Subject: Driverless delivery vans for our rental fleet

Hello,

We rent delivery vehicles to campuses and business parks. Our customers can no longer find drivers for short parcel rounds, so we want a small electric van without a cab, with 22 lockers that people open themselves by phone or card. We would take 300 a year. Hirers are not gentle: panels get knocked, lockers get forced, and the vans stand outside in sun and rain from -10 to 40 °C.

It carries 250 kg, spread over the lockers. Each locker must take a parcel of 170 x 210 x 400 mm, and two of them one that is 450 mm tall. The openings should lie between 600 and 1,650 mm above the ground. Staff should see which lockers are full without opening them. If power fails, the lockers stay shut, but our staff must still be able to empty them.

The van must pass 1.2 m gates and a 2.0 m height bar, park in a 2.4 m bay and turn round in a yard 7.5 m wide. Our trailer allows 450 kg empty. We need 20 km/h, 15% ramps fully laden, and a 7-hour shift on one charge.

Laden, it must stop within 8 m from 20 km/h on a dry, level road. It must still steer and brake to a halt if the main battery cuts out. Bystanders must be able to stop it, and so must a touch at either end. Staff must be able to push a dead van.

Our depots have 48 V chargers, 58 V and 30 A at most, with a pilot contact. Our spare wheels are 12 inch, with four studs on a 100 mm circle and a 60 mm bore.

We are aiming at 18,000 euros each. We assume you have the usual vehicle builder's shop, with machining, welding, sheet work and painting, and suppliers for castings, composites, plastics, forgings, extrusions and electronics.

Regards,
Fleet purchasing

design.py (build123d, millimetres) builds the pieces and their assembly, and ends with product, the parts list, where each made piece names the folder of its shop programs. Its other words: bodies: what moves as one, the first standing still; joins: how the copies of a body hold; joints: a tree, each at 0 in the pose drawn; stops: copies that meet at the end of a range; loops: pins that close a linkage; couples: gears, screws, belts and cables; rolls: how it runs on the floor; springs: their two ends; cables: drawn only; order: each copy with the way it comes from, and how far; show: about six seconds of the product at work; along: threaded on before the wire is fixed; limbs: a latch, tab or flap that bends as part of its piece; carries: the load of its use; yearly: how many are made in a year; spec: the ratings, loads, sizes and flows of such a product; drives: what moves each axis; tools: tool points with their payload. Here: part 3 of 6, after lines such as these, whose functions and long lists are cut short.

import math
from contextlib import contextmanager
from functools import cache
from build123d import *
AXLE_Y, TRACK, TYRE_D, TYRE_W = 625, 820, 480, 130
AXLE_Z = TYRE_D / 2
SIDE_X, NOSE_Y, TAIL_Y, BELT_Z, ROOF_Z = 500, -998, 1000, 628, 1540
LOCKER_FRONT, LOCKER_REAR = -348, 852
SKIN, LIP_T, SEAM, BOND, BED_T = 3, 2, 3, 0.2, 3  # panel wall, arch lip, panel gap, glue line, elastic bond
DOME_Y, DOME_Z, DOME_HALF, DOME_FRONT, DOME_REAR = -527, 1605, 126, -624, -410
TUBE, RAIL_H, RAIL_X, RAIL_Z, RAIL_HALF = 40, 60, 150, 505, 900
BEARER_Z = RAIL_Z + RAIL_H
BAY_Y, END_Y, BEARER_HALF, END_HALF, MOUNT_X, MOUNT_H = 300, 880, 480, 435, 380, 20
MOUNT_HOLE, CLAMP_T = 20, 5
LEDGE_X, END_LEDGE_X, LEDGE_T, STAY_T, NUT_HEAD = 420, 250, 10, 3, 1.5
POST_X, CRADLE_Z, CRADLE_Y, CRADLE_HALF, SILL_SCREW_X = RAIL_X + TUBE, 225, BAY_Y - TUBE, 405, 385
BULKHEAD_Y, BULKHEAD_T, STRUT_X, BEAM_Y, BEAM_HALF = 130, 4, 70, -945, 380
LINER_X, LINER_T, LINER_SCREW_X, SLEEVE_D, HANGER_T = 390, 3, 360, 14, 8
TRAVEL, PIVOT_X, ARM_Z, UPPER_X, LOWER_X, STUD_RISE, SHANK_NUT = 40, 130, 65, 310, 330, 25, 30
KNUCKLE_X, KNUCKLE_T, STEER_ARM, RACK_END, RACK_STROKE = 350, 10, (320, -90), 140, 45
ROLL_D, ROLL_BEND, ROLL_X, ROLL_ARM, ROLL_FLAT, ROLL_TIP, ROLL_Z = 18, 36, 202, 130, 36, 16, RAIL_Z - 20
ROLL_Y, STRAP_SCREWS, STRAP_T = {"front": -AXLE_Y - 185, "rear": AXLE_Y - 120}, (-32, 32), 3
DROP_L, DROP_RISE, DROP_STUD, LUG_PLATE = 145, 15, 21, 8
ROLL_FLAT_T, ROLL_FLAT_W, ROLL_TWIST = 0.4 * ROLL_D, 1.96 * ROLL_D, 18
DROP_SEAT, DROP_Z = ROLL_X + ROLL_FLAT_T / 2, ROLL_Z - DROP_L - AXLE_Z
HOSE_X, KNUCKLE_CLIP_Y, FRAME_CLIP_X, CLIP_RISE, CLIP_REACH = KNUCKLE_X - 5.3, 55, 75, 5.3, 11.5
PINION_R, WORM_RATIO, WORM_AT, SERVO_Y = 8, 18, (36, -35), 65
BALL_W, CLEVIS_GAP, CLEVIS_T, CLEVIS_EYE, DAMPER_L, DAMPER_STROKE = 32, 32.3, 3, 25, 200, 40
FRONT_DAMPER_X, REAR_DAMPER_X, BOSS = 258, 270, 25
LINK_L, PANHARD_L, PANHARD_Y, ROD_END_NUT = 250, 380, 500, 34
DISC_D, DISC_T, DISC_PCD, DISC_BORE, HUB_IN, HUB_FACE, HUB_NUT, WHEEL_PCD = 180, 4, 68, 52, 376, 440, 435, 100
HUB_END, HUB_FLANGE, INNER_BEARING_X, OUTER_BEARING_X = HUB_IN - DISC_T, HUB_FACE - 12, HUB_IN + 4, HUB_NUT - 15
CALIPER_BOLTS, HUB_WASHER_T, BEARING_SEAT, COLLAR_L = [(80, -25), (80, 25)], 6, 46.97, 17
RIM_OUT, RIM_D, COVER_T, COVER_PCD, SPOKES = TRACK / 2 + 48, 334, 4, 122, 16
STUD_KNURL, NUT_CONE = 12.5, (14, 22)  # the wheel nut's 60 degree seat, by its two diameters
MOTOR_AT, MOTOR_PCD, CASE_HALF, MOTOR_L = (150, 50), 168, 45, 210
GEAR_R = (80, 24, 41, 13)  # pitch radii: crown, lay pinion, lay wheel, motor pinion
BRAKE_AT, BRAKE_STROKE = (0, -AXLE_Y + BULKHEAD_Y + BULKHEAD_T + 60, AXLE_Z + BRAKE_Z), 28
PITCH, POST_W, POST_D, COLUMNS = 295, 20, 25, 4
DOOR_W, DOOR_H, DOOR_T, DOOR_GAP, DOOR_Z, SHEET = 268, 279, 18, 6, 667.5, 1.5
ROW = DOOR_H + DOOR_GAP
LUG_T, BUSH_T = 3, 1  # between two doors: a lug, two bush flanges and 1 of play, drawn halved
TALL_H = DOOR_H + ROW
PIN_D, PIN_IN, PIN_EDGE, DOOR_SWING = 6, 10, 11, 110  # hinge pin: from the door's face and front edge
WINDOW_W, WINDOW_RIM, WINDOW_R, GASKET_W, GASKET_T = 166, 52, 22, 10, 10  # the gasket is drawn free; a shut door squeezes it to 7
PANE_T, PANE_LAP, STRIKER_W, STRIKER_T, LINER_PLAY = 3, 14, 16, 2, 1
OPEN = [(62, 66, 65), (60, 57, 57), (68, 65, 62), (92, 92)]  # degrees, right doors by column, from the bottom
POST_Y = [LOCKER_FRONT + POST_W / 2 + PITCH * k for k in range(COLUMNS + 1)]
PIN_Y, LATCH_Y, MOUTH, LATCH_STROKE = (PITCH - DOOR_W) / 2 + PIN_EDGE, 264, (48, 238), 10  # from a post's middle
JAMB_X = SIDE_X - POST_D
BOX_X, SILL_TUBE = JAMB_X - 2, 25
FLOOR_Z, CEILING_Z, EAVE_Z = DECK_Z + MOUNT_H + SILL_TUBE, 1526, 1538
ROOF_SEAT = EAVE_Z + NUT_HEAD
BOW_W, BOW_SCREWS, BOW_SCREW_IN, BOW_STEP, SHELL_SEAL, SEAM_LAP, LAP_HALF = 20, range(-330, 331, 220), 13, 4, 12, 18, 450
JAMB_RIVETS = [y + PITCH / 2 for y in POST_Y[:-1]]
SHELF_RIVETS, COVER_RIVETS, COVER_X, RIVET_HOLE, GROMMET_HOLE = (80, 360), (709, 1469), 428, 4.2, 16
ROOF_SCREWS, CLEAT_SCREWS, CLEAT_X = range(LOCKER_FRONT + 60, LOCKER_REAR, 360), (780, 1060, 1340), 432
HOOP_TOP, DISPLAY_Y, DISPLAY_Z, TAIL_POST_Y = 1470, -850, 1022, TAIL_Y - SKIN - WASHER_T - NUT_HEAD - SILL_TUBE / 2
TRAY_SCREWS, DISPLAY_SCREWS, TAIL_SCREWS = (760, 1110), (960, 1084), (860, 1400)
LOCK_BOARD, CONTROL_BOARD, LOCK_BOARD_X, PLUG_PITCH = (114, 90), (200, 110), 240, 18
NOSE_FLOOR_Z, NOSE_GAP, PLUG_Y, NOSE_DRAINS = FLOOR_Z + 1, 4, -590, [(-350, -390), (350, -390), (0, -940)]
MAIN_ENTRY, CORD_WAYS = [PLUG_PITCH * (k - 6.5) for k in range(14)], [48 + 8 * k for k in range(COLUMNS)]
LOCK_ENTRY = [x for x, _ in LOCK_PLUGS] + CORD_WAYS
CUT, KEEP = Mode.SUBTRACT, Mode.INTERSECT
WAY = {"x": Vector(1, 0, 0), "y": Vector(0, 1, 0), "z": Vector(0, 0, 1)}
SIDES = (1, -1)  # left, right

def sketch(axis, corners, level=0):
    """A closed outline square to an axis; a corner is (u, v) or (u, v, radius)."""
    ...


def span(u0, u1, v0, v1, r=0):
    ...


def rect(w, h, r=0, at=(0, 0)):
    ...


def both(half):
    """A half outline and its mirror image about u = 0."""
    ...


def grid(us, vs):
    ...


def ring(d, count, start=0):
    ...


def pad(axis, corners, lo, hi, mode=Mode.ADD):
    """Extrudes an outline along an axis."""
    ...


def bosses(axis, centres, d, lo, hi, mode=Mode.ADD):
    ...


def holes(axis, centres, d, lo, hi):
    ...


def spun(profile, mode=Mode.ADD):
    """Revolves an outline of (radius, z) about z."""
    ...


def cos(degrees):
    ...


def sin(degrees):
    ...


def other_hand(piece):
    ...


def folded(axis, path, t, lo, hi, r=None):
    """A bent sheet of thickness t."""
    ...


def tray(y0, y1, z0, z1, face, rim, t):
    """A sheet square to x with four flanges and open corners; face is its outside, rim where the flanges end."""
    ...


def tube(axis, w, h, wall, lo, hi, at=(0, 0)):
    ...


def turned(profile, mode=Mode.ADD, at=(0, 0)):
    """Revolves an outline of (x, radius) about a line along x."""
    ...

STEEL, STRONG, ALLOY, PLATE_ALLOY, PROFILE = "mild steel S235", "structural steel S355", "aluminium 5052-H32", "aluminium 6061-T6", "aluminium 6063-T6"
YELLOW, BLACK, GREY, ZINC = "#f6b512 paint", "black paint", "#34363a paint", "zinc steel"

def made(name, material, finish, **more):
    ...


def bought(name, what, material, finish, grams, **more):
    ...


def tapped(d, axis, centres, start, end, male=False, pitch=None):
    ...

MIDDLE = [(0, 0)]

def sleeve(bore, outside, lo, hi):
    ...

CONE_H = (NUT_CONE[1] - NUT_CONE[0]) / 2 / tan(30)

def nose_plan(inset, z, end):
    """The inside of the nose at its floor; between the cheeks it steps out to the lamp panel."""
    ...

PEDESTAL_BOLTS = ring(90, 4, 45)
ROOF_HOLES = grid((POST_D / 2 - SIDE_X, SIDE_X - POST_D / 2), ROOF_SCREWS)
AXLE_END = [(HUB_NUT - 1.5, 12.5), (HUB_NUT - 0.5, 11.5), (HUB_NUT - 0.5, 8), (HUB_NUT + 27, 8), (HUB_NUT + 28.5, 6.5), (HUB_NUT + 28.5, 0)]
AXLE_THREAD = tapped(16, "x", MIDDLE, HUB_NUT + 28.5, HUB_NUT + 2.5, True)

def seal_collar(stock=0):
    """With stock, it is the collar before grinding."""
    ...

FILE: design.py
@made("Seal collar", "stainless steel 420", "steel")
def make_seal_collar():  # 52 HRC, plunge ground without lead for the seal's lip
    return seal_collar()


@made("Brake disc", "stainless steel 420", "steel")
def make_brake_disc():
    with BuildPart() as part:
        turned(span(HUB_END, HUB_IN, DISC_BORE / 2, DISC_D / 2))
        holes("x", ring(DISC_PCD, 4, 45), 8.4, 0, HUB_IN)
        holes("x", ring(104, 8, 22.5), 20, 0, HUB_IN)
        holes("x", ring(156, 12), 7, 0, HUB_IN)
    return part.part


@bought("Caliper", "hydraulic brake caliper, two 30 mm pistons, with pads, for a 180 x 4 disc", "aluminium", "dark grey paint", 650, threads=tapped(8, "x", CALIPER_BOLTS, KNUCKLE_X + KNUCKLE_T, KNUCKLE_X + KNUCKLE_T + 11))
def make_caliper():
    seat = KNUCKLE_X + KNUCKLE_T
    with BuildPart() as part:
        pad("x", span(64, 112, -42, 42, 12), seat, 396)
        bosses("x", [(80, 0)], 30, 396, 402)
        bosses("x", [(104, 0)], 12, HOSE_X - 6, seat)  # hose banjo
        holes("x", MIDDLE, DISC_D + 4, HUB_END - 0.3, HUB_IN + 0.3)
        holes("x", CALIPER_BOLTS, 8, seat, seat + 11)
    return part.part


def spoke_windows(land, lo, hi):
    """The windows between swept spokes, which widen at the rim; land thickens them, in degrees."""
    rim = 161 - 9 * land
    corners = [(68, 2.2 + land, 2), (115, 13.3 + land, 150), (rim, 18.8 + land, 2), (rim, 35.7 - land, 2), (115, 33.2 - land, 150), (68, 20.3 - land, 2)]
    window = sketch("x", [(r * cos(a), r * sin(a), corner) for r, a, corner in corners], lo)
    extrude([Rot(360 * k / SPOKES, 0, 0) * window for k in range(SPOKES)], hi - lo, dir=WAY["x"], mode=CUT)


@bought("Wheel", "cast alloy wheel 12 x 3.5, 4 x 100 with 60 degree seats, 60 bore", "aluminium A356", BLACK, 2900, threads=tapped(5, "x", ring(COVER_PCD, 4, 45), RIM_OUT, RIM_OUT - 14))
def make_wheel():
    mid, r = TRACK / 2, RIM_D / 2
    with BuildPart() as part:
        turned([(HUB_FACE, 30), (HUB_FACE, 64), (RIM_OUT - 12, 90), (RIM_OUT - 12, 150), (RIM_OUT, 150), (RIM_OUT, 35), (RIM_OUT - 2, 35), (RIM_OUT - 2, 30)])
        spoke_windows(2, HUB_FACE, RIM_OUT)
        turned([(mid + u, v) for u, v in both([(12, 134), (28, 147), (48, 147), (48, r), (44, r), (44, 152), (26, 152), (10, 139)])])
        for at in ring(WHEEL_PCD, 4):
            turned([(HUB_FACE, 0), (HUB_FACE, NUT_CONE[0] / 2), (RIM_OUT - CONE_H, NUT_CONE[0] / 2), (RIM_OUT, NUT_CONE[1] / 2), (RIM_OUT, 0)], CUT, at)
        holes("x", ring(COVER_PCD, 4, 45), 5, RIM_OUT - 14, RIM_OUT)
    return part.part


@bought("Tyre", "tubeless tyre 130/70-12, 224 kg", "rubber NR", "black rubber", 3600)
def make_tyre():
    mid, r, half, bead = TRACK / 2, TYRE_D / 2, TYRE_W / 2, 148.9  # the free bead is 2% under its seat; a new tyre is 487 across
    with BuildPart() as part:
        turned([(mid + u, *v) for u, *v in both([(half - 16, r - 12, 24), (half - 6, 192, 20), (34, 168), (34, bead), (44, bead), (44, 169), (half + 3, 188, 26), (half - 8, r, 32)])])
        for u in (-24, 0, 24):  # tread grooves
            turned(rect(5, 10, 0, (mid + u, r)), CUT)
    return part.part


@made("Wheel cover", PLATE_ALLOY, "aluminium")
def make_wheel_cover():
    with BuildPart() as part:
        turned(span(RIM_OUT, RIM_OUT + COVER_T, 31.2, RIM_D / 2 - 1))
        spoke_windows(0, RIM_OUT, RIM_OUT + COVER_T)
        holes("x", ring(WHEEL_PCD, 4), 26, RIM_OUT, RIM_OUT + COVER_T)  # the wheel nuts and their socket pass through
        holes("x", ring(COVER_PCD, 4, 45), 5.5, RIM_OUT, RIM_OUT + COVER_T)
        holes("x", ring(WHEEL_PCD, 4, 31) + ring(WHEEL_PCD, 4, 59), 19, RIM_OUT, RIM_OUT + COVER_T)
    return part.part


@bought("Hub cap", "wheel centre cap 62, chromed ABS", "ABS", "chrome", 25)
def make_hub_cap():
    with BuildPart() as part:
        turned([(RIM_OUT - 2, 29), (RIM_OUT - 2, 34.8), (RIM_OUT, 34.8), (RIM_OUT, 31), (RIM_OUT + 18, 31, 6), (RIM_OUT + 21, 0), (RIM_OUT + 19, 0), (RIM_OUT + 16, 29, 4)])
    return part.part


# The helper keeps the spring seated at full droop. Laden, the van rides at 2.3 Hz in front and 2.6 Hz behind, with 18 of bump travel left; the wire bears 790 MPa at most.
DAMPER = "coil-over damper, 200 between ball eyes, stroke 80, bump stops, 40 N/mm spring of 8 mm SiCr wire with helper, free length 185, threaded seat, 700 to 950 N as fitted"


def ball_eye(z):
    bosses("y", [(0, z)], 32, -6, 6)
    with Locations((0, 0, z)):
        Sphere(11.03, mode=CUT)


def wide_ball():
    with BuildPart() as part:
        Sphere(11, rotation=(90, 0, 0))
        bosses("y", MIDDLE, 14.5, -BALL_W / 2, BALL_W / 2)
        holes("y", MIDDLE, 10.05, -CLEVIS_GAP, CLEVIS_GAP)
    return part.part


@bought("Damper tube", DAMPER, "steel", BLACK, 520)
def make_damper_tube():
    with BuildPart() as part:
        spun([(0, 13), (5.5, 13), (5.5, 19), (17, 22), (17, 28), (29, 28), (29, 32), (20.5, 32), (20.5, 38), (17, 38), (17, 125), (6.03, 125), (6.03, 77 + DAMPER_STROKE), (13, 77 + DAMPER_STROKE), (13, 67 - DAMPER_STROKE), (0, 67 - DAMPER_STROKE)])
        ball_eye(0)
    return part.part


@bought("Damper rod", DAMPER, "steel", "chrome", 260)
def make_damper_rod():
    with BuildPart() as part:
        spun([(0, 67), (12.97, 67), (12.97, 77), (6, 77), (6, 168), (29, 168), (29, 172), (5.5, 180), (5.5, DAMPER_L - 13), (0, DAMPER_L - 13)])
        ball_eye(DAMPER_L)
    return part.part


@bought("Damper spring", DAMPER, "spring steel", "#b5271d paint", 510)
def make_damper_spring():
    return sleeve(42, 58, 32, 168)


@bought("Damper ball", DAMPER, "bearing steel", "chrome", 35)
def make_damper_ball():
    return wide_ball()


# ======== Steering: a servo turns a worm, its wheel a pinion, and the pinion moves the rack
STEERING = "rack and pinion steering gearbox with 18:1 worm, stroke 90, 8 mm hexagon on the worm's free end for a hand key"
PINION_Y, SERVO_SCREWS = 11.3 + PINION_R, [(WORM_AT[0] + u, WORM_AT[1] + v) for u, v in ring(70, 4, 45)]


@bought("Steering housing", STEERING, "aluminium", "aluminium", 1500, threads=tapped(8, "y", grid((-45, 45), (0,)), -40, -22) + tapped(5, "y", SERVO_SCREWS, SERVO_Y, SERVO_Y - 10))
def make_steering_housing():
    x, z = WORM_AT
    with BuildPart() as part:
        bosses("x", MIDDLE, 40, -62, 62)
        bosses("y", grid((-45, 45), (0,)), 24, -BULKHEAD_Y - STEER_ARM[1], 0)
        bosses("z", [(0, PINION_Y)], 32, z, 23)
        bosses("z", [(0, PINION_Y)], 66, z - 20, z + 13)
        bosses("y", [WORM_AT], 28, -14, SERVO_Y)
        pad("y", rect(62, 62, 5, WORM_AT), SERVO_Y - 10, SERVO_Y)
        holes("x", MIDDLE, 22.06, -62, 62)
        holes("z", [(0, PINION_Y)], 2 * PINION_R + 0.06, z - 16.1, 20.1)
        holes("z", [(0, PINION_Y)], 56, z - 9, z + 9)
        holes("y", [WORM_AT], 17.06, -8.1, SERVO_Y - 3.9)
        holes("y", [WORM_AT], 14, 0, SERVO_Y)
        holes("y", [WORM_AT], 10.06, -14, -8)
        holes("y", grid((-45, 45), (0,)), 8, -40, -22)
        holes("y", SERVO_SCREWS, 5, SERVO_Y - 10, SERVO_Y)
    return part.part


RACK_STOP = 62 + RACK_STROKE
RACK_HALF = RACK_STOP + 8


@bought("Steering rack", STEERING, "steel", "steel", 690, threads=[t for s in SIDES for t in tapped(12, "x", MIDDLE, s * RACK_HALF, s * (RACK_HALF - 20))])
def make_steering_rack():
    with BuildPart() as part:
        turned(both([(RACK_HALF - 20, 0), (RACK_HALF - 20, 6), (RACK_HALF, 6), (RACK_HALF, 15), (RACK_STOP, 15), (RACK_STOP, 11)]))
    return part.part


RACK_JOINT, RACK_SEAT = "sealed axial ball joint for a rack end, M12 housing, M16 stud, 20 degrees each way, 15 kN", RACK_HALF - RACK_END


@bought("Rack joint housing", RACK_JOINT, "steel", ZINC, 150, threads=tapped(12, "x", MIDDLE, RACK_SEAT - 16, RACK_SEAT, True))
def make_rack_joint_housing():  # the ball lies on the rack's axis
    with BuildPart() as part:
        turned([(RACK_SEAT - 16, 0), (RACK_SEAT - 16, 5), (RACK_SEAT - 15, 6), (-14, 6), (-14, 16), (6, 16, 2), (6, 0)])
        pad("x", ring(27 / cos(30), 6), RACK_SEAT, -14)
        Sphere(11.03, rotation=(0, 90, 0), mode=CUT)
    return part.part


@bought("Rack joint stud", RACK_JOINT, "steel", "steel", 115, threads=tapped(16, "x", MIDDLE, 19, 58, True))
def make_rack_joint_stud():  # turned by its hexagon, it sets the toe steplessly through 1.9 degrees each way; the thin nut locks it
    with BuildPart() as part:
        Sphere(11, rotation=(0, 90, 0))
        turned([(0, 0), (0, 6), (19, 6), (19, 8), (57, 8), (58, 7), (58, 0)])
        pad("x", ring(17 / cos(30), 6), 12, 19)
    return part.part


@bought("Steering pinion", STEERING, "steel", "steel", 350)
def make_steering_pinion():
    with BuildPart() as part:
        bosses("z", [(0, PINION_Y)], 2 * PINION_R, WORM_AT[1] - 16, 20)
        bosses("z", [(0, PINION_Y)], 54, WORM_AT[1] - 8, WORM_AT[1] + 8)
    return part.part


@bought("Steering worm", STEERING, "steel", "steel", 90)
def make_steering_worm():
    with BuildPart() as part:
        bosses("y", [WORM_AT], 17, -8, SERVO_Y - 4)
        bosses("y", [WORM_AT], 10, -16, -8)
        pad("y", [(WORM_AT[0] + u, WORM_AT[1] + v) for u, v in ring(8 / cos(30), 6)], -28, -16)  # for the hand key
        pad("y", rect(9, 9, 2, WORM_AT), SERVO_Y - 25, SERVO_Y, CUT)
    return part.part


SERVO = "servo motor 48 V 300 W, 0.95 Nm, 2.9 Nm peak, 60 flange, with absolute encoder"


@bought("Steering motor", SERVO, "aluminium", BLACK, 1000)
def make_steering_motor():
    with BuildPart() as part:
        pad("y", rect(60, 60, 5, WORM_AT), SERVO_Y, SERVO_Y + 8)
        bosses("y", [WORM_AT], 58, SERVO_Y, SERVO_Y + 95)
        bosses("y", [WORM_AT], 48, SERVO_Y, SERVO_Y + 120)  # encoder
        pad("y", rect(20, 16, 2, (WORM_AT[0], WORM_AT[1] + 34)), SERVO_Y + 65, SERVO_Y + 90)  # socket
        holes("y", [WORM_AT], 11.06, SERVO_Y, SERVO_Y + 105)
        holes("y", [WORM_AT], 31, SERVO_Y + 14.9, SERVO_Y + 80.1)
        holes("y", SERVO_SCREWS, 5.5, SERVO_Y, SERVO_Y + 8)
    return part.part


@bought("Steering rotor", SERVO, "steel", "steel", 350)
def make_steering_rotor():
    with BuildPart() as part:
        pad("y", rect(9, 9, 2, WORM_AT), SERVO_Y - 24, SERVO_Y - 3)
        bosses("y", [WORM_AT], 11, SERVO_Y - 3, SERVO_Y + 104)
        bosses("y", [WORM_AT], 30, SERVO_Y + 15, SERVO_Y + 80)
    return part.part


def tapped_bar(d, length, thread, depth, core):
    end = length / 2
    with BuildPart() as part:
        turned(both([(end - depth - 6, 0), (end - depth - 6, core / 2), (end - depth, core / 2), (end - depth, thread / 2), (end, thread / 2), (end, d / 2 - 1), (end - 1, d / 2)]))
    return part.part


def end_threads(d, length, depth):
    return [t for s in SIDES for t in tapped(d, "x", MIDDLE, s * length / 2, s * (length / 2 - depth))]


TIE_BAR, LINK_BAR, PANHARD_BAR = STEER_ARM[0] - RACK_END - 2 * SHANK_NUT, LINK_L - 2 * ROD_END_NUT, PANHARD_L - 2 * ROD_END_NUT


@made("Tie rod", "steel C45", ZINC, threads=end_threads(16, TIE_BAR, 32))
def make_tie_rod():
    return tapped_bar(24, TIE_BAR, 16, 32, 14)


# ======== Rear axle on four links and a Panhard rod
@made("Trailing link", "steel C45", ZINC, threads=end_threads(12, LINK_BAR, 25))
def make_trailing_link():
    return tapped_bar(19, LINK_BAR, 12, 25, 10.2)


@made("Panhard rod", "steel C45", ZINC, threads=end_threads(12, PANHARD_BAR, 25))
def make_panhard_rod():
    return tapped_bar(19, PANHARD_BAR, 12, 25, 10.2)


ROD_END = "rod end M12, male, wide ball, bore 10, 19 kN"


@bought("Rod end body", ROD_END, ZINC, ZINC, 59, threads=tapped(12, "x", MIDDLE, -21, -54, True))
def make_rod_end_body():
    with BuildPart() as part:
        turned([(-54, 0), (-54, 5), (-53, 6), (-20, 6), (-13, 5.5), (-13, 0)])
        ball_eye(0)
    return part.part


@bought("Rod end ball", ROD_END, "bearing steel", "chrome", 35)
def make_rod_end_ball():
    return wide_ball()


TRANSAXLE = "rear transaxle gearbox 10.5:1, two helical stages and bevel differential in oil, 400 Nm"
LAY_AT = tuple(v * (GEAR_R[0] + GEAR_R[1]) / sum(GEAR_R) for v in MOTOR_AT)
LINK_Y = BAY_Y + TUBE / 2 + CLEVIS_EYE + LINK_L - AXLE_Y
PANHARD_X = -POST_X + TUBE / 2 + CLEVIS_EYE
REAR_EYE_Z = BEARER_Z - CLEVIS_EYE - DAMPER_L - AXLE_Z
AXLE_BEARING_X = HUB_END - COLLAR_L - 15


def drop_lug(y, foot):
    """The ear that takes the lower stud of an anti-roll bar's link."""
    pad("x", [(y - 14, foot), (y + 14, foot), (y + 14, DROP_Z + 14, 12), (y - 14, DROP_Z + 14, 12)], DROP_SEAT - LUG_PLATE, DROP_SEAT)
    holes("x", [(y, DROP_Z)], 10.2, DROP_SEAT - LUG_PLATE, DROP_SEAT)


def on_motor(d, count, start=0):
    return [(MOTOR_AT[0] + u, MOTOR_AT[1] + v) for u, v in ring(d, count, start)]

@bought("Axle housing", TRANSAXLE, "steel", "dark grey paint", 11000, threads=tapped(8, "x", on_motor(MOTOR_PCD, 4, 63), CASE_HALF, CASE_HALF - 12))
def make_axle_housing():
    fork, gap, eye_x = CLEVIS_GAP / 2 + CLEVIS_T, CLEVIS_GAP / 2, PANHARD_X + PANHARD_L
    with BuildPart() as part:
        turned([(0, 0), (0, 25), (AXLE_BEARING_X - 14, 25), (AXLE_BEARING_X - 6, 33), (HUB_IN - 10, 33), (HUB_IN - 10, 0)])
        pad("x", [(0, -30), (94, -38, 12), (94, 38, 12), (0, 30)], KNUCKLE_X, KNUCKLE_X + KNUCKLE_T)  # caliper flange
        for x in (POST_X - fork, POST_X + gap):  # link plates
            pad("x", [(LINK_Y - 17, -ARM_Z - 17, 15), (LINK_Y + 20, -ARM_Z - 17, 15), (34, 0, 40), (LINK_Y + 20, ARM_Z + 17, 15), (LINK_Y - 17, ARM_Z + 17, 15)], x, x + CLEVIS_T)
        pad("y", [(REAR_DAMPER_X - 16, 0), (REAR_DAMPER_X + 16, 0), (REAR_DAMPER_X + 16, REAR_EYE_Z + 15, 14), (REAR_DAMPER_X - 16, REAR_EYE_Z + 15, 14)], -fork, fork)
        pad("y", rect(40, 90, 0, (REAR_DAMPER_X, REAR_EYE_Z)), -gap, gap, CUT)
        holes("y", [(REAR_DAMPER_X, REAR_EYE_Z)], 10.3, -fork, fork)
        holes("x", grid((LINK_Y,), (-ARM_Z, ARM_Z)), 10.3, POST_X - fork, POST_X + fork)
        drop_lug(ROLL_Y["rear"] + ROLL_ARM - AXLE_Y, 0)
        holes("x", CALIPER_BOLTS, 9, KNUCKLE_X, KNUCKLE_X + KNUCKLE_T)
        for at, d in (((0, 0), 184), (LAY_AT, 110), (MOTOR_AT, 70)):
            bosses("x", [at], d, 0, CASE_HALF)
        turned([(0, 0), (0, 84), (CASE_HALF - 13, 84), (CASE_HALF - 13, 20.03), (CASE_HALF + 10.1, 20.03), (CASE_HALF + 10.1, 18), (AXLE_BEARING_X - 2, 18), (AXLE_BEARING_X - 2, 23), (AXLE_BEARING_X, 23), (AXLE_BEARING_X, 26), (400, 26), (400, 0)], CUT)
        turned(span(AXLE_BEARING_X + 15, AXLE_BEARING_X + 17.15, 20, 27.5), CUT)  # circlip groove, DIN 472
        holes("x", [LAY_AT], 88, 0, CASE_HALF - 13)
        holes("x", [LAY_AT], 20.06, 0, CASE_HALF - 3.9)
        holes("x", [MOTOR_AT], 2 * GEAR_R[3], 0, CASE_HALF - 3.9)
        mirror(about=Plane.YZ)
        turned(span(CASE_HALF - 12, CASE_HALF, 30, 94), at=MOTOR_AT)  # motor flange
        holes("x", [LAY_AT], 20.06, 0, CASE_HALF - 3.9)
        holes("x", [MOTOR_AT], 22, 0, CASE_HALF)
        holes("x", on_motor(MOTOR_PCD, 4, 63), 8, CASE_HALF - 12, CASE_HALF)
        pad("z", [(eye_x + 22, -19), (eye_x + 22, -108), (eye_x - 16, -108, 14), (eye_x - 16, -142, 14), (eye_x + 48, -142, 14), (eye_x + 48, -19)], -fork, fork)  # Panhard arm
        pad("z", span(eye_x - 20, eye_x + 22, -150, -100), -gap, gap, CUT)
        holes("z", [(eye_x, PANHARD_Y - AXLE_Y)], 10.3, -fork, fork)
        bosses("z", [(20, -20)], 14, 85, 108)  # breather
    return part.part


@bought("Differential", TRANSAXLE, "steel", "steel", 3200)
def make_differential():
    with BuildPart() as part:
        turned(both([(CASE_HALF + 10, 12.53), (CASE_HALF + 10, 20), (30, 20), (30, 50, 12)]))
        turned(span(-30, -8, 30, GEAR_R[0] - 0.2))
    return part.part


@bought("Lay shaft", TRANSAXLE, "steel", "steel", 1100)
def make_lay_shaft():
    with BuildPart() as part:
        bosses("x", [LAY_AT], 20, 4 - CASE_HALF, CASE_HALF - 4)
        bosses("x", [LAY_AT], 2 * GEAR_R[1] - 0.4, -31, -7)
        bosses("x", [LAY_AT], 2 * GEAR_R[2] - 0.4, 0, 20)
    return part.part


@bought("Input pinion", TRANSAXLE, "steel", "steel", 300)
def make_input_pinion():
    with BuildPart() as part:
        bosses("x", [MOTOR_AT], 2 * GEAR_R[3] - 0.06, 4 - CASE_HALF, CASE_HALF - 4)
        pad("x", on_motor(19, 6), 18, CASE_HALF, CUT)
    return part.part


@bought("Half shaft", TRANSAXLE, "alloy steel 42CrMo4", "steel", 1650, threads=AXLE_THREAD)
def make_half_shaft():
    with BuildPart() as part:
        turned([(10, 0), (10, 12.5), (AXLE_BEARING_X - 12, 12.5), (AXLE_BEARING_X - 8, 15.5), (AXLE_BEARING_X, 15.5), (AXLE_BEARING_X, 12.5), *AXLE_END])
        pad("y", rect(40, 8, 3.99, (HUB_IN + 28, 0)), 8.5, 13, CUT)
    return part.part


MOTOR, MOTOR_END = "permanent-magnet traction motor 48 V 3 kW, 12 Nm to 2400 rpm, 36 Nm peak, 3000 rpm at most", CASE_HALF + MOTOR_L


@bought("Traction motor", MOTOR, "aluminium", "aluminium", 9600, threads=tapped(6, "x", on_motor(112, 3), MOTOR_END, MOTOR_END - 12))
def make_traction_motor():
    with BuildPart() as part:
        turned([(CASE_HALF, 10.03), (CASE_HALF, 94), (CASE_HALF + 10, 94), (CASE_HALF + 10, 68), (MOTOR_END, 68, 4), (MOTOR_END, 10.03), (MOTOR_END - 29.9, 10.03), (MOTOR_END - 29.9, 41.5), (CASE_HALF + 29.9, 41.5), (CASE_HALF + 29.9, 10.03)], at=MOTOR_AT)
        for k in range(9):  # cooling ribs
            turned(rect(5, 8, 0, (CASE_HALF + 45 + 16 * k, 71)), at=MOTOR_AT)
        pad("z", rect(70, 50, 5, (CASE_HALF + 100, MOTOR_AT[0])), MOTOR_AT[1] + 55, MOTOR_AT[1] + 95)  # terminal box
        holes("x", on_motor(MOTOR_PCD, 4, 63), 9, CASE_HALF, CASE_HALF + 10)
        holes("x", on_motor(112, 3), 6, MOTOR_END - 12, MOTOR_END)
    return part.part


@bought("Traction rotor", MOTOR, "steel", "steel", 4200)
def make_traction_rotor():
    with BuildPart() as part:
        pad("x", on_motor(19, 6), 20, CASE_HALF - 2)
        bosses("x", [MOTOR_AT], 20, CASE_HALF - 2, MOTOR_END + 2)
        bosses("x", [MOTOR_AT], 82, CASE_HALF + 30, MOTOR_END - 30)
        pad("x", on_motor(19, 6), MOTOR_END + 2, MOTOR_END + 20)
        bosses("x", [MOTOR_AT], 10, MOTOR_END + 20, MOTOR_END + 52)
    return part.part


HOLDING = "spring-applied holding brake 24 V 25 W, 32 Nm, with hand release that springs shut"


@bought("Holding brake", HOLDING, "steel", ZINC, 1900, threads=tapped(4, "x", on_motor(56, 2), MOTOR_END + 40, MOTOR_END + 30))
def make_holding_brake():
    with BuildPart() as part:
        turned([(MOTOR_END + u, r) for u, r in ((0, 14), (0, 63), (40, 63), (40, 14), (14.2, 14), (14.2, 49), (5.8, 49), (5.8, 14))], at=MOTOR_AT)
        bosses("z", [(MOTOR_END + 28, MOTOR_AT[0])], 10, MOTOR_AT[1] + 55, MOTOR_AT[1] + 130)  # release lever: reached under the rear apron, and springs shut when let go
        bosses("z", [(MOTOR_END + 28, MOTOR_AT[0])], 20, MOTOR_AT[1] + 130, MOTOR_AT[1] + 150)
        holes("x", on_motor(112, 3), 6.6, MOTOR_END, MOTOR_END + 40)
        holes("x", on_motor(56, 2), 4, MOTOR_END + 30, MOTOR_END + 40)
    return part.part


@bought("Holding brake disc", HOLDING, "steel", "dark grey paint", 200)
def make_holding_brake_disc():
    with BuildPart() as part:
        bosses("x", [MOTOR_AT], 96, MOTOR_END + 6, MOTOR_END + 14)
        pad("x", on_motor(19, 6), MOTOR_END, MOTOR_END + 20, CUT)
    return part.part


@bought("Motor encoder", "magnetic motor encoder 5 V, 4096 counts, sealed", "PA6-GF30", "black plastic", 60)
def make_motor_encoder():
    with BuildPart() as part:
        turned([(MOTOR_END + 40 + u, r) for u, r in ((0, 6), (0, 33), (3, 33), (3, 22), (22, 22), (22, 0), (13, 0), (13, 6))], at=MOTOR_AT)
        holes("x", on_motor(56, 2), 4.5, MOTOR_END, MOTOR_END + 44)
    return part.part


# ======== Anti-roll bars, one for each axle
# They add 14 kNm/rad in front and 16 behind to the springs' 13. Laden, the body rolls 5.7 degrees per g and stays off its bump stops; a bar bears 220 MPa in the hardest bend and 430 at full twist.
@made("Anti-roll bar", "alloy steel 42CrMo4", BLACK, folder="anti_roll_bar")
def make_anti_roll_bar():
    tip, flat = ROLL_ARM + ROLL_TIP, (ROLL_FLAT_T, ROLL_FLAT_W)
    neck = tip - ROLL_FLAT - 1.2 * ROLL_D
    with BuildPart() as part:
        with BuildLine() as path:
            FilletPolyline((0, 0), (ROLL_X, 0), (ROLL_X, neck), radius=ROLL_BEND)
        sweep(Face(Wire.make_circle(ROLL_D / 2, Plane.YZ)), path.line)
        loft([Face(Wire.make_circle(ROLL_D / 2, Plane((ROLL_X, neck, 0), z_dir=WAY["y"]))), sketch("y", rect(*flat, 0, (ROLL_X, 0)), tip - ROLL_FLAT)])
        pad("y", rect(*flat, 0, (ROLL_X, 0)), tip - ROLL_FLAT, tip)
        holes("x", [(ROLL_ARM, 0)], 10.2, ROLL_X - ROLL_D, ROLL_X + ROLL_D)
        mirror(about=Plane.YZ)
    return part.part


BAR_BUSH_W, BAR_BUSH_H, STRAP_W = 32, RAIL_Z - ROLL_Z, 25


@bought("Bar bush", "half of a split bush for an 18 mm anti-roll bar, 30 wide, with side lips, 80 Shore A", "rubber NR", "black rubber", 18)
def make_bar_bush():  # the bar's bends lie against the bushes, and locate it
    with BuildPart() as part:
        pad("x", both([(BAR_BUSH_W / 2, 0), (BAR_BUSH_W / 2, BAR_BUSH_H, 8)]), -15, 15)
        for s in SIDES:
            pad("x", both([(BAR_BUSH_W / 2 + STRAP_T, 0), (BAR_BUSH_W / 2 + STRAP_T, BAR_BUSH_H, 2)]), *sorted((s * STRAP_W / 2, s * 15)))
        holes("x", MIDDLE, ROLL_D + 0.14, -15, 15)  # the bar's coat fills the play
    return part.part


@bought("Bar strap", "saddle strap for an anti-roll bar's bush, 25 x 3, M8 holes 64 apart", ZINC, ZINC, 85)
def make_bar_strap():
    side, top = BAR_BUSH_W / 2 + STRAP_T, BAR_BUSH_H - NUT_HEAD - STRAP_T / 2
    with BuildPart() as part:
        pad("x", both([(side, top), (side, -BAR_BUSH_H - STRAP_T, 8 + STRAP_T)]), -STRAP_W / 2, STRAP_W / 2)
        pad("x", rect(2 * STRAP_SCREWS[1] + 20, STRAP_T, 0, (0, top)), -STRAP_W / 2, STRAP_W / 2)
        pad("x", both([(BAR_BUSH_W / 2, BAR_BUSH_H), (BAR_BUSH_W / 2, -BAR_BUSH_H, 8)]), -STRAP_W, STRAP_W, CUT)
        holes("z", grid((0,), STRAP_SCREWS), 9, 0, BAR_BUSH_H)
    return part.part


@made("Link lug", STRONG, BLACK)
def make_link_lug():
    with BuildPart() as part:
        drop_lug(0, ARM_Z + 4)
    return part.part


DROP_LINK = "sealed anti-roll bar link, 145 between two ball joints, M10 studs, 25 degrees each way, 10 kN"


@bought("Drop link", DROP_LINK, "steel", BLACK, 140)
def make_drop_link():
    with BuildPart() as part:
        bosses("z", MIDDLE, 10, 10 - DROP_L, -10)
        for z in (0, -DROP_L):
            turned([(-4, 0), (-4, 12, 1), (11, 12, 5), (11, 0)], at=(0, z))
            with Locations((0, 0, z)):
                Sphere(8.03, rotation=(0, 90, 0), mode=CUT)
    return part.part


@bought("Drop link stud", DROP_LINK, "steel", "steel", 38, threads=tapped(10, "x", MIDDLE, -DROP_RISE - DROP_STUD, -DROP_RISE - 4, True))
def make_drop_link_stud():
    with BuildPart() as part:
        Sphere(8, rotation=(0, 90, 0))
        turned([(0, 0), (0, 4), (6 - DROP_RISE, 4), (3 - DROP_RISE, 9), (-DROP_RISE, 9), (-DROP_RISE, 5), (1 - DROP_RISE - DROP_STUD, 5), (-DROP_RISE - DROP_STUD, 4), (-DROP_RISE - DROP_STUD, 0)])
    return part.part


# ======== Service brake: a ball-screw actuator pushes the master cylinder's piston
BRAKE_BOLTS = [(-25, 0), (25, 0)]
ACTUATOR = "ball screw linear actuator 48 V 200 W, 1.5 kN, 2 kN peak, stroke 28, with encoder"
# 5.3 MPa in front and 1.2 MPa behind give 0.59 g empty and 0.37 g laden. The rear tyres brake with 440 N and grip 690 N or more on a dry road; the holding brake waits for standstill.
MASTER = "tandem brake master cylinder 19 bore, front and rear circuits, twin reservoir with level switch, pressure sensor, 1.2 MPa rear limiter that opens if the front circuit fails"
FRONT_OUTLETS, REAR_OUTLETS, FILLER_X = (-57, -68), (-105, -116), -75


@made("Brake bracket", STEEL, ZINC)
def make_brake_bracket():
    with BuildPart() as part:
        folded("z", [(-75, -58), (2, -58), (2, 40)], 4, -60, 60, 5)
        holes("y", grid((-55,), (-45, 45)), 9, -60, -56)
        holes("x", BRAKE_BOLTS, 9, 0, 4)
        holes("x", MIDDLE, 22, 0, 4)
    return part.part


@bought("Brake actuator", ACTUATOR, "aluminium", "aluminium", 2000, threads=tapped(8, "x", BRAKE_BOLTS, 4, 20))
def make_brake_actuator():
    with BuildPart() as part:
        pad("x", rect(66, 50, 8), 4, 150)
        pad("x", span(-30, 30, -20, 88, 20), 125, 150)
        bosses("x", [(0, 58)], 56, 30, 125)
        holes("x", MIDDLE, 12.06, 4, 40)
        holes("x", MIDDLE, 30.06, 40, 60 + BRAKE_STROKE)
        holes("x", BRAKE_BOLTS, 8, 4, 20)
    return part.part


@bought("Brake push rod", ACTUATOR, "steel", "chrome", 200, threads=tapped(12, "x", MIDDLE, -20, -2, True))
def make_brake_push_rod():
    with BuildPart() as part:
        bosses("x", MIDDLE, 12, -20, 80)
        bosses("x", MIDDLE, 30, 40 + BRAKE_STROKE, 60 + BRAKE_STROKE)
    return part.part


@bought("Master cylinder", MASTER, "aluminium", "dark grey paint", 850)
def make_master_cylinder():
    with BuildPart() as part:
        pad("x", rect(70, 36, 12), -8, 0)
        bosses("x", MIDDLE, 32, -128, 0)
        for x in (FILLER_X - 24, FILLER_X + 38):  # a neck from the reservoir for each circuit
            bosses("z", [(x, 0)], 14, 0, 58)
        pad("z", rect(90, 40, 10, (FILLER_X + 7, 0)), 58, 88)
        bosses("z", [(FILLER_X, 0)], 32, 88, 98)  # cap with level switch
        bosses("x", MIDDLE, 22, -155, -128)  # pressure sensor
        pad("x", span(-10, 10, -26, 0), FRONT_OUTLETS[1] - 6, FRONT_OUTLETS[0] + 6)
        pad("x", span(-10, 10, -40, 0), REAR_OUTLETS[1] - 6, REAR_OUTLETS[0] + 6)  # limiter
        holes("x", MIDDLE, 19.06, -122, -4)
        holes("x", MIDDLE, 15, -4, 0)
        holes("x", BRAKE_BOLTS, 9, -8, 0)
    return part.part


@bought("Master piston", MASTER, "aluminium", "aluminium", 30, threads=tapped(12, "x", MIDDLE, -4, -23))
def make_master_piston():  # the floating piston of the rear circuit is drawn as one with the first, on its spring's guide pin
    with BuildPart() as part:
        turned([(-92, 0), (-92, 9.5), (-72, 9.5), (-72, 3), (-30, 3), (-30, 9.5), (-4, 9.5), (-4, 0)])
        holes("x", MIDDLE, 12, -23, -4)
    return part.part


# ======== Body frame on eight rubber mounts
SILL_Z, SILL_END, MOUNT_Y = FLOOR_Z - SILL_TUBE / 2, TAIL_POST_Y + SILL_TUBE / 2, (-END_Y, -BAY_Y, BAY_Y, END_Y)
MOUNTS = grid((-MOUNT_X, MOUNT_X), MOUNT_Y)


@made("Body sill", STEEL, BLACK)
def make_body_sill():
    with BuildPart() as part:
        tube("y", SILL_TUBE, SILL_TUBE, 1.5, -RAIL_HALF, SILL_END)
        holes("z", grid((0,), MOUNT_Y), 9, -20, 0)
        holes("z", grid((0,), MOUNT_Y), SLEEVE_D + 0.5, 0, 20)
    return part.part


@made("Sill sleeve", STEEL, ZINC)
def make_sill_sleeve():
    return sleeve(9, SLEEVE_D, 1.5, SILL_TUBE)


@made("Clamp plate", PLATE_ALLOY, "aluminium")
def make_clamp_plate():  # spreads a mount bolt's pull over the floor, up to the next wall
    with BuildPart() as part:
        pad("z", span(-40, 40, -32, 15, 6), 0, CLAMP_T)
        pad("z", rect(8.5, 8.5, 1), 0, CLAMP_T, CUT)
    return part.part


def entry_outline(ways, grow=0, s=1, at=(0, 0)):
    left, right = sorted(at[0] + s * x for x in (ways[0], ways[-1]))
    return span(left - 8 - grow, right + 8 + grow, at[1] - 8 - grow, at[1] + 8 + grow, 5 + grow)


@made("Nose floor", "steel DC01", BLACK)
def make_nose_floor():  # shuts the electronics off from the wheels and the road
    with BuildPart() as part:
        extrude(nose_plan(SKIN + NOSE_GAP, FLOOR_Z, LOCKER_FRONT - 1), NOSE_FLOOR_Z - FLOOR_Z, dir=WAY["z"])
        windows = [rect(SILL_TUBE + 0.6, SILL_TUBE + 0.6, 2, at) for at in grid((-MOUNT_X, MOUNT_X), (DISPLAY_Y, DOME_Y))]  # welded all round the posts
        windows += [entry_outline(MAIN_ENTRY, at=(0, PLUG_Y))] + [entry_outline(LOCK_ENTRY, 0, s, (s * LOCK_BOARD_X, PLUG_Y)) for s in SIDES]
        extrude([sketch("z", each, FLOOR_Z) for each in windows], 2, dir=WAY["z"], mode=CUT)
        holes("z", grid((-MOUNT_X, MOUNT_X), (-END_Y,)), 9, FLOOR_Z, NOSE_FLOOR_Z)
        holes("z", NOSE_DRAINS, GROMMET_HOLE, FLOOR_Z, NOSE_FLOOR_Z)
    return part.part


@bought("Drain grommet", "push-in duckbill drain grommet for a 16 mm hole, 1 mm panel", "rubber EPDM", "black rubber", 2)
def make_drain_grommet():  # lets water out and no spray in; its lips are drawn round and open
    r, t = GROMMET_HOLE / 2, NOSE_FLOOR_Z - FLOOR_Z
    with BuildPart() as part:
        spun([(6, 0), (7, 0.8), (10.5, 0.8), (10.5, 0), (r, 0), (r, -t), (9, -t), (7.5, -t - 2), (2, -14), (1, -14), (6, -t - 2)])
    return part.part


@bought("Nose seal", "self-adhesive sponge EPDM band 14 x 6, 3.1 m", "foam", "black rubber", 50)
def make_nose_seal():  # the nose squeezes its overhang from 6 to 4
    with BuildPart() as part:
        extrude(nose_plan(SKIN - 2, NOSE_FLOOR_Z, LOCKER_FRONT + 2), 6, dir=WAY["z"])
        extrude(nose_plan(SKIN + 12, NOSE_FLOOR_Z, LOCKER_FRONT - 12), 6, dir=WAY["z"], mode=CUT)
    return part.part


def cable_entry(ways, d):
    """Each cable pierces a membrane of its own, which is drawn as a hole."""
    with BuildPart() as part:
        pad("z", entry_outline(ways, 4), 0, 3)
        pad("z", entry_outline(ways), FLOOR_Z - NOSE_FLOOR_Z, 0)
        extrude(sketch("z", entry_outline(ways, 0.8), FLOOR_Z - NOSE_FLOOR_Z), -2, dir=WAY["z"])
        holes("z", grid(ways, (0,)), d, -3, 3)
    return part.part


@bought("Main entry", "push-in membrane cable entry grommet, 14 ways for 4 to 7 mm, IP65", "rubber EPDM", "black rubber", 30)
def make_main_entry():
    return cable_entry(MAIN_ENTRY, 7)


@bought("Lock entry", "push-in membrane cable entry grommet, 15 ways for 2 to 4 mm, IP65", "rubber EPDM", "black rubber", 17)
def make_lock_entry():
    return cable_entry(LOCK_ENTRY, 3.5)


def body_post(top, nuts_at):
    with BuildPart() as part:
        tube("z", SILL_TUBE, SILL_TUBE, 1.5, FLOOR_Z, top)
        holes("y", grid((0,), nuts_at), 9, -20, 0)
    return part.part


@made("Hoop post", STEEL, BLACK)
def make_hoop_post():
    return body_post(HOOP_TOP, TRAY_SCREWS)


@made("Display post", STEEL, BLACK)
def make_display_post():
    return body_post(DISPLAY_SCREWS[1] + 26, DISPLAY_SCREWS)


@made("Tail post", STEEL, BLACK)
def make_tail_post():
    return body_post(TAIL_SCREWS[1] + 30, TAIL_SCREWS)


@made("Hoop beam", STEEL, BLACK)
def make_hoop_beam():
    with BuildPart() as part:
        tube("x", SILL_TUBE, SILL_TUBE, 1.5, -MOUNT_X - 15, MOUNT_X + 15)
    return part.part


@made("Lidar bracket", STEEL, BLACK, threads=tapped(6, "z", PEDESTAL_BOLTS, DOME_Z - SKIN, DOME_Z - SKIN - 6))
def make_lidar_bracket():
    foot, top = HOOP_TOP + SILL_TUBE, DOME_Z - SKIN
    with BuildPart() as part:
        folded("y", [(-62, foot), (-62, top - 3), (62, top - 3), (62, foot)], 6, -46, 46, 7)
        pad("x", both([(16, foot), (46, top - 30), (46, top)]), -70, 70, KEEP)
        holes("z", PEDESTAL_BOLTS, 6, top - 6, top)
        holes("z", MIDDLE, GROMMET_HOLE, top - 6, top)
    return part.part


@made("Nose cleat", ALLOY, "aluminium", threads=tapped(5, "y", grid((CLEAT_X,), [z - CLEAT_SCREWS[1] for z in CLEAT_SCREWS]), POST_Y[0] - SHEET / 2, POST_Y[0] - SHEET / 2 - 6))
def make_nose_cleat():
    wall, side = POST_Y[0] - SHEET / 2 - 3, SIDE_X - SKIN - BED_T - 3
    with BuildPart() as part:
        folded("z", [(CLEAT_X - 16, wall), (side - 35, wall), (side, wall - 35), (side, wall - 79)], 6, -320, 320, 7)
        holes("y", grid((CLEAT_X,), [z - CLEAT_SCREWS[1] for z in CLEAT_SCREWS]), 5, wall - 3, wall + 3)
    return part.part


@bought("Cleat bed", "elastic polyurethane adhesive, a bed 38 x 3 on spacers", "polyurethane rubber", "black rubber", 90)
def make_cleat_bed():  # takes up the forming tolerance, and 0.9 of growth at each end as 30% of shear
    with BuildPart() as part:
        pad("x", rect(38, 640, 5, (POST_Y[0] - 63, 0)), SIDE_X - SKIN - BED_T, SIDE_X - SKIN)
    return part.part


# ======== Lockers
BOX_LOW, BAY_HALF, SHELF_PLAY = FLOOR_Z + 2, (PITCH - SHEET) / 2, 0.4
BOX_MID = (BOX_LOW + CEILING_Z) / 2
SHELF_Z = [DOOR_Z + ROW * row + 18 for row in (1, 2)]
DOORS = [(column, row, TALL_H if (column, row) == (COLUMNS - 1, 1) else DOOR_H) for column in range(COLUMNS) for row in range(len(OPEN[column]))]
LATCH_HALF, LATCH_LOW, LATCH_TOP, LATCH_TOE, LATCH_SCREW, EJECTOR_Z, RELEASE_Z = 13, -22, 72, 8, 90, 20, 40
WIRE_X, CORD_X, FLANGE_RIVET_X = COVER_X + 7, COVER_X + 11, BOX_X - 17
TAB_W, WALL_TABS, SPINE_TABS = 30, (-400, -240, -80, 80, 240, 400), (-90, 90)


def locker_deck():
    pad("z", span(3 - BOX_X, BOX_X - 3, LOCKER_FRONT, LOCKER_REAR), 0, 2)
    holes("z", grid((-FLANGE_RIVET_X, FLANGE_RIVET_X), JAMB_RIVETS), RIVET_HOLE, 0, 2)
    slots = [rect(TAB_W + 0.4, 2, 0, at) for at in grid(WALL_TABS, POST_Y)] + [rect(2, TAB_W + 0.4, 0, (0, y + PITCH / 2 + dy)) for y, dy in grid(POST_Y[:-1], SPINE_TABS)]
    extrude([sketch("z", slot) for slot in slots], 2, dir=WAY["z"], mode=CUT)


def tabbed_sheet(axis, half, tabs):
    """An upright sheet whose tabs locate it in the floor and the ceiling, and are welded there from outside."""
    pad(axis, span(-half, half, BOX_LOW, CEILING_Z), -SHEET / 2, SHEET / 2)
    for u in tabs:
        pad(axis, span(u - TAB_W / 2, u + TAB_W / 2, BOX_LOW - 1.8, CEILING_Z + 1.8), -SHEET / 2, SHEET / 2)


@made("Locker floor", ALLOY, YELLOW)
def make_locker_floor():
    with BuildPart() as part:
        locker_deck()
        for s in SIDES:  # ears for the rear mounts
            pad("z", [(s * (MOUNT_X - 80), LOCKER_REAR), (s * (MOUNT_X - 45), RAIL_HALF, 8), (s * (MOUNT_X + 45), RAIL_HALF, 8), (s * (MOUNT_X + 80), LOCKER_REAR)], 0, 2)
        holes("z", [at for at in MOUNTS if at[1] > LOCKER_FRONT], 9, 0, 2)
        holes("z", grid((-WIRE_X, WIRE_X), [y + LATCH_Y for y in POST_Y[:-1]]), GROMMET_HOLE, 0, 2)
    return part.part


@made("Locker ceiling", ALLOY, YELLOW)
def make_locker_ceiling():
    with BuildPart() as part:
        locker_deck()
        for y, end in ((LOCKER_FRONT, -1), (LOCKER_REAR, 1)):  # ledges under the seams to cowl and tail shell
            pad("z", both([(LAP_HALF, y), (LAP_HALF, y + end * SEAM_LAP, 3)]), 0, 2)
    return part.part


def locker_wall(shelves, more, d):
    with BuildPart() as part:
        tabbed_sheet("y", BOX_X, WALL_TABS)
        holes("y", both(grid(SHELF_RIVETS, [z - 13 for z in shelves])), RIVET_HOLE, -SHEET, SHEET)
        holes("y", both(more), d, -SHEET, SHEET)
    return part.part


@made("Front wall", ALLOY, YELLOW)
def make_front_wall():
    return locker_wall(SHELF_Z, grid((CLEAT_X,), CLEAT_SCREWS), 5.5)


@made("Partition", ALLOY, YELLOW)
def make_partition():
    return locker_wall(SHELF_Z, grid((COVER_X + 20,), COVER_RIVETS), RIVET_HOLE)


@made("Rear wall", ALLOY, YELLOW)
def make_rear_wall():
    return locker_wall(SHELF_Z[:1], grid((COVER_X + 20,), COVER_RIVETS), RIVET_HOLE)


@made("Spine", ALLOY, YELLOW)
def make_spine():
    with BuildPart() as part:
        tabbed_sheet("x", BAY_HALF - 0.2, SPINE_TABS)
    return part.part


COVER_Y = LATCH_Y - PITCH / 2 - 21  # from the middle of a bay


@made("Left shelf", ALLOY, YELLOW)
def make_left_shelf():
    side = BAY_HALF - SHEET / 2 - SHELF_PLAY
    with BuildPart() as part:
        folded("x", [(-side, -22), (-side, -SHEET / 2), (side, -SHEET / 2), (side, -22)], SHEET, 4, COVER_X - 1)
        pad("z", span(COVER_X - 1, BOX_X - 0.5, 4 - BAY_HALF, COVER_Y - 1), -SHEET, 0)
        holes("y", grid(SHELF_RIVETS, (-13,)), RIVET_HOLE, -PITCH, PITCH)
    return part.part


@made("Right shelf", ALLOY, YELLOW)
def make_right_shelf():
    return other_hand(make_left_shelf())


@made("Latch cover", ALLOY, YELLOW)
def make_latch_cover():
    back, near, far, half = COVER_X + SHEET / 2, COVER_Y + SHEET / 2, BAY_HALF - SHEET / 2, CEILING_Z - BOX_MID - 3
    with BuildPart() as part:
        folded("z", [(BOX_X - 0.5, near), (back, near), (back, far), (COVER_X + 30, far)], SHEET, -half, half)
        holes("y", grid((COVER_X + 20,), [z - BOX_MID for z in COVER_RIVETS]), RIVET_HOLE, far - SHEET, far + SHEET)
    return part.part


def mouth(height, grow=0, at=(0, 0)):
    return span(at[0] + MOUTH[0] - grow, at[0] + MOUTH[1] + grow, at[1] - height / 2 + 20 - grow, at[1] + height / 2 - 20 + grow, 8 + grow)


def door_z(row, height):
    return DOOR_Z + ROW * row + height / 2


def latch_at(column, row, height):
    """The latch shuts, holds and lets go with the striker up to 3 high or low, and 1.5 to either side."""
    return POST_Y[column] + LATCH_Y, door_z(row, height)


@made("Left jamb", ALLOY, YELLOW)
def make_left_jamb():
    low, high, latches = FLOOR_Z - 1, CEILING_Z + 3, [latch_at(*each) for each in DOORS]
    with BuildPart() as part:
        folded("y", [(BOX_X - 27, low), (BOX_X + 1, low), (BOX_X + 1, high), (BOX_X - 27, high)], 2, LOCKER_FRONT, LOCKER_REAR)
        for y in (LOCKER_FRONT, LOCKER_REAR):  # clear of the roof bows
            pad("x", rect(2 * (BOW_W + GASKET_W + 1), 12, 0, (y, high + 3)), 0, JAMB_X, CUT)
        windows = [mouth(height, 0, (POST_Y[column], door_z(row, height))) for column, row, height in DOORS]
        windows += [span(y - LATCH_HALF - 0.5, y + LATCH_HALF + 0.5, z + LATCH_LOW - 0.2, z + LATCH_TOP + LATCH_TOE + 0.7, 0.5) for y, z in latches]
        extrude([sketch("x", window, BOX_X) for window in windows], 2, dir=WAY["x"], mode=CUT)
        holes("x", [(y, z + LATCH_SCREW) for y, z in latches], 5.4, BOX_X, JAMB_X)
        holes("z", grid((FLANGE_RIVET_X,), JAMB_RIVETS), RIVET_HOLE, low - 1, high + 1)
    return part.part


@made("Right jamb", ALLOY, YELLOW)
def make_right_jamb():
    return other_hand(make_left_jamb())


DOORS_LOW, DOORS_TOP, RAIL_LOW = DOOR_Z - (DOOR_GAP - LUG_T) / 2, DOOR_Z + 3 * ROW - (DOOR_GAP + LUG_T) / 2, BELT_Z + SEAM
PIN_X = SIDE_X - PIN_IN


@made("Door post", PROFILE, YELLOW)
def make_door_post():
    with BuildPart() as part:
        pad("z", rect(POST_D, POST_W, 0.5), DOORS_LOW, DOORS_TOP)
        pad("z", rect(POST_D - 3, POST_W - 3), DOORS_LOW, DOORS_TOP, CUT)
    return part.part


@made("Hinge lug", ALLOY, YELLOW)
def make_hinge_lug():  # carries a door and holds the pin between two rows
    with BuildPart() as part:
        pad("z", [(JAMB_X, POST_W / 2), (SIDE_X - 1, POST_W / 2), (SIDE_X - 1, PIN_Y + 10, 8), (JAMB_X, PIN_Y + 10)], -LUG_T / 2, LUG_T / 2)
        holes("z", [(PIN_X, PIN_Y)], PIN_D + 0.3, -LUG_T, LUG_T)
    return part.part


def door_rail(low, top, hole_from):
    with BuildPart() as part:
        pad("y", span(JAMB_X, SIDE_X, low, top, 0.5), LOCKER_FRONT, LOCKER_REAR)
        pad("y", span(JAMB_X + 1.5, SIDE_X - 1.5, low + 1.5, top - 1.5), LOCKER_FRONT, LOCKER_REAR, CUT)
        holes("z", grid((PIN_X,), [y + PIN_Y for y in POST_Y[:-1]]), PIN_D + 0.1, hole_from, top)
    return part.part


@made("Top rail", PROFILE, YELLOW)
def make_top_rail():
    half = (EAVE_Z - DOORS_TOP) / 2
    with BuildPart() as part:
        add(door_rail(-half, half, -half))
        holes("z", [at for at in ROOF_HOLES if at[0] > 0], 9, -half, half)  # rivet nuts above, drains below
    return part.part


@made("Left bottom rail", PROFILE, YELLOW)
def make_left_bottom_rail():
    return door_rail(RAIL_LOW, DOORS_LOW, DOORS_LOW - 5)


@made("Right bottom rail", PROFILE, YELLOW)
def make_right_bottom_rail():
    return other_hand(make_left_bottom_rail())


# A door's origin is on its hinge pin, half way up; x points out of the locker.
DOOR_BACK, DOOR_MID, STRIKER_Y = PIN_IN - DOOR_T, DOOR_W / 2 - PIN_EDGE, LATCH_Y - PIN_Y


def window(height, grow=0):
    return rect(WINDOW_W + 2 * grow, height - 2 * WINDOW_RIM + 2 * grow, WINDOW_R + grow, (DOOR_MID, 0))


def door(height):
    with BuildPart() as part:
        tray(-PIN_EDGE, DOOR_W - PIN_EDGE, -height / 2, height / 2, PIN_IN, DOOR_BACK, SHEET)
        pad("x", window(height), 0, PIN_IN, CUT)
        holes("z", MIDDLE, 8, -height, height)
    return part.part


def door_liner(height):
    """It backs the glazing all round. After coating, its flanges are stood in a bead of gap-filling methacrylate in the door's corners."""
    half, top, back, rim = DOOR_W / 2 - 1.5 * SHEET - LINER_PLAY, height / 2 - SHEET - LINER_PLAY, DOOR_BACK + SHEET / 2, PIN_IN - SHEET - 0.14  # the two coats fill the 0.14
    with BuildPart() as part:
        folded("z", [(rim, DOOR_MID - half), (back, DOOR_MID - half), (back, DOOR_MID + half), (rim, DOOR_MID + half)], SHEET, -top, top)
        pad("x", window(height), DOOR_BACK, 0, CUT)
        pad("x", rect(STRIKER_W + 0.4, STRIKER_T + 0.4, 0, (STRIKER_Y, 0)), DOOR_BACK, 0, CUT)
    return part.part


PANE_X = PIN_IN - SHEET - 1.5 - PANE_T


def pane(height):
    with BuildPart() as part:
        pad("x", window(height, PANE_LAP), PANE_X, PANE_X + PANE_T)
    return part.part


def glazing_rubber(height):
    """The pane floats in it, so it may grow and shrink; its leg stands on the liner."""
    with BuildPart() as part:
        pad("x", window(height, PANE_LAP + 3), PANE_X - 1.5, PIN_IN - SHEET)
        pad("x", window(height, 7), DOOR_BACK + SHEET, PANE_X)
        pad("x", window(height, PANE_LAP), PANE_X, PANE_X + PANE_T, CUT)
        pad("x", window(height, 1), DOOR_BACK, PIN_IN, CUT)
    return part.part


def gasket(height):  # the hollow D is drawn as a solid square
    with BuildPart() as part:
        pad("x", mouth(height, GASKET_W), 0, GASKET_T)
        pad("x", mouth(height), 0, GASKET_T, CUT)
    return part.part


@made("Door", ALLOY, YELLOW)
def make_door():
    return door(DOOR_H)


@made("Tall door", ALLOY, YELLOW)
def make_tall_door():
    return door(TALL_H)


@made("Door liner", ALLOY, YELLOW)
def make_door_liner():
    return door_liner(DOOR_H)


@made("Tall door liner", ALLOY, YELLOW)
def make_tall_door_liner():
    return door_liner(TALL_H)


@made("Pane", "acrylic", "clear")
def make_pane():
    return pane(DOOR_H)


@made("Tall pane", "acrylic", "clear")
def make_tall_pane():
    return pane(TALL_H)


@bought("Glazing rubber", "self-adhesive EPDM glazing channel for a 3 mm pane, 15 deep, 0.75 m, ends joined", "rubber EPDM", "#8a6410 rubber", 95)
def make_glazing_rubber():
    return glazing_rubber(DOOR_H)


@bought("Tall glazing rubber", "self-adhesive EPDM glazing channel for a 3 mm pane, 15 deep, 1.3 m, ends joined", "rubber EPDM", "#8a6410 rubber", 170)
def make_tall_glazing_rubber():
    return glazing_rubber(TALL_H)


@bought("Gasket", "self-adhesive hollow D seal 10 x 10 of sponge EPDM, wall 1, 20 N/m when squeezed 3, 0.9 m", "foam", "#8a6410 rubber", 20)
def make_gasket():
    return gasket(DOOR_H)


@bought("Tall gasket", "self-adhesive hollow D seal 10 x 10 of sponge EPDM, wall 1, 20 N/m when squeezed 3, 1.5 m", "foam", "#8a6410 rubber", 33)
def make_tall_gasket():
    return gasket(TALL_H)


@made("Striker", "stainless steel 304", "steel")
def make_striker():  # its shoulders bear behind the liner
    foot, liner, half = PIN_IN - SHEET - STRIKER_T / 2, DOOR_BACK + SHEET, STRIKER_W / 2
    with BuildPart() as part:
        folded("y", [(foot, -18), (foot, 0), (liner, 0)], STRIKER_T, -12, 12)
        pad("z", [(liner, -half), (liner, half), (-38, half, 4), (-38, -half, 4)], -STRIKER_T / 2, STRIKER_T / 2)
        pad("z", span(-33, -21, -5, 5, 1), -STRIKER_T, STRIKER_T, CUT)
    return part.part


@made("Hinge pin", "stainless steel 304", "steel", threads=tapped(3, "z", MIDDLE, ROOF_SEAT, ROOF_SEAT - 6))
def make_hinge_pin():
    with BuildPart() as part:
        bosses("z", MIDDLE, PIN_D, RAIL_LOW + 1.5, ROOF_SEAT)
        holes("z", MIDDLE, 3, ROOF_SEAT - 6, ROOF_SEAT)  # for a puller, to change a door; a latched door stays captive without its pin
        holes("z", MIDDLE, 2.5, ROOF_SEAT - 9, ROOF_SEAT)
    return part.part


@bought("Door bush", "flanged composite bush 6 x 8 x 4, flange 12", "mild steel strip with sintered bronze and PTFE lining", "tin-plated steel", 1.1)
def make_door_bush():
    with BuildPart() as part:
        spun([(3.03, BUSH_T), (6, BUSH_T), (6, 0), (4, 0), (4, -2.4), (3.8, -3), (3.03, -3)])
    return part.part


# A tall door's gasket (15 N) and the ejector (8 N) load the bolt; with friction and its own spring it lifts with 10 N.
LATCH = "front-mounted solenoid locker latch 24 V 2 A pulsed, fail-locked, stroke 10, PTFE-lined guide, with spring ejector, door switch and hand release"

@bought("Latch case", LATCH, "steel", ZINC, 190)
def make_latch_case():  # it hooks behind the jamb, and comes out forward on a loop of its lead and cord
    with BuildPart() as part:
        pad("x", span(-LATCH_HALF - 2, LATCH_HALF + 2, LATCH_LOW - 6, LATCH_SCREW + 7, 3), 2, 4)
        pad("y", [(2, LATCH_LOW), (2, LATCH_TOP), (-28, LATCH_TOP), (-28, -14), (-2.2, -14), (-2.2, LATCH_LOW - LATCH_TOE), (-0.2, LATCH_LOW - LATCH_TOE), (-0.2, LATCH_LOW)], -LATCH_HALF, LATCH_HALF)
        pad("z", rect(10, 14, 1, (-20, 0)), LATCH_LOW, -14)  # keyed socket
        pad("z", span(CORD_X - BOX_X - 3, -28, -4, 4), RELEASE_Z, RELEASE_Z + 3)  # release lever
        holes("z", [(CORD_X - BOX_X, 0)], 2.6, RELEASE_Z, RELEASE_Z + 3)
        bosses("x", [(0, EJECTOR_Z)], 5, 0, POST_D - DOOR_T + 2)  # ejector, drawn pushed in
        pad("x", rect(23, 10), -23, 4, CUT)
        pad("z", span(-15.85, -5.75, -3.05, 3.05), -5, 34 + LATCH_STROKE, CUT)
        holes("x", [(0, LATCH_SCREW)], 4.5, 2, 4)
    return part.part


@bought("Latch bolt", LATCH, "steel", "steel", 18)
def make_latch_bolt():
    with BuildPart() as part:
        pad("y", [(-15.8, -5), (-14.8, -5), (-5.8, 4), (-5.8, 34), (-15.8, 34)], -3, 3)
    return part.part
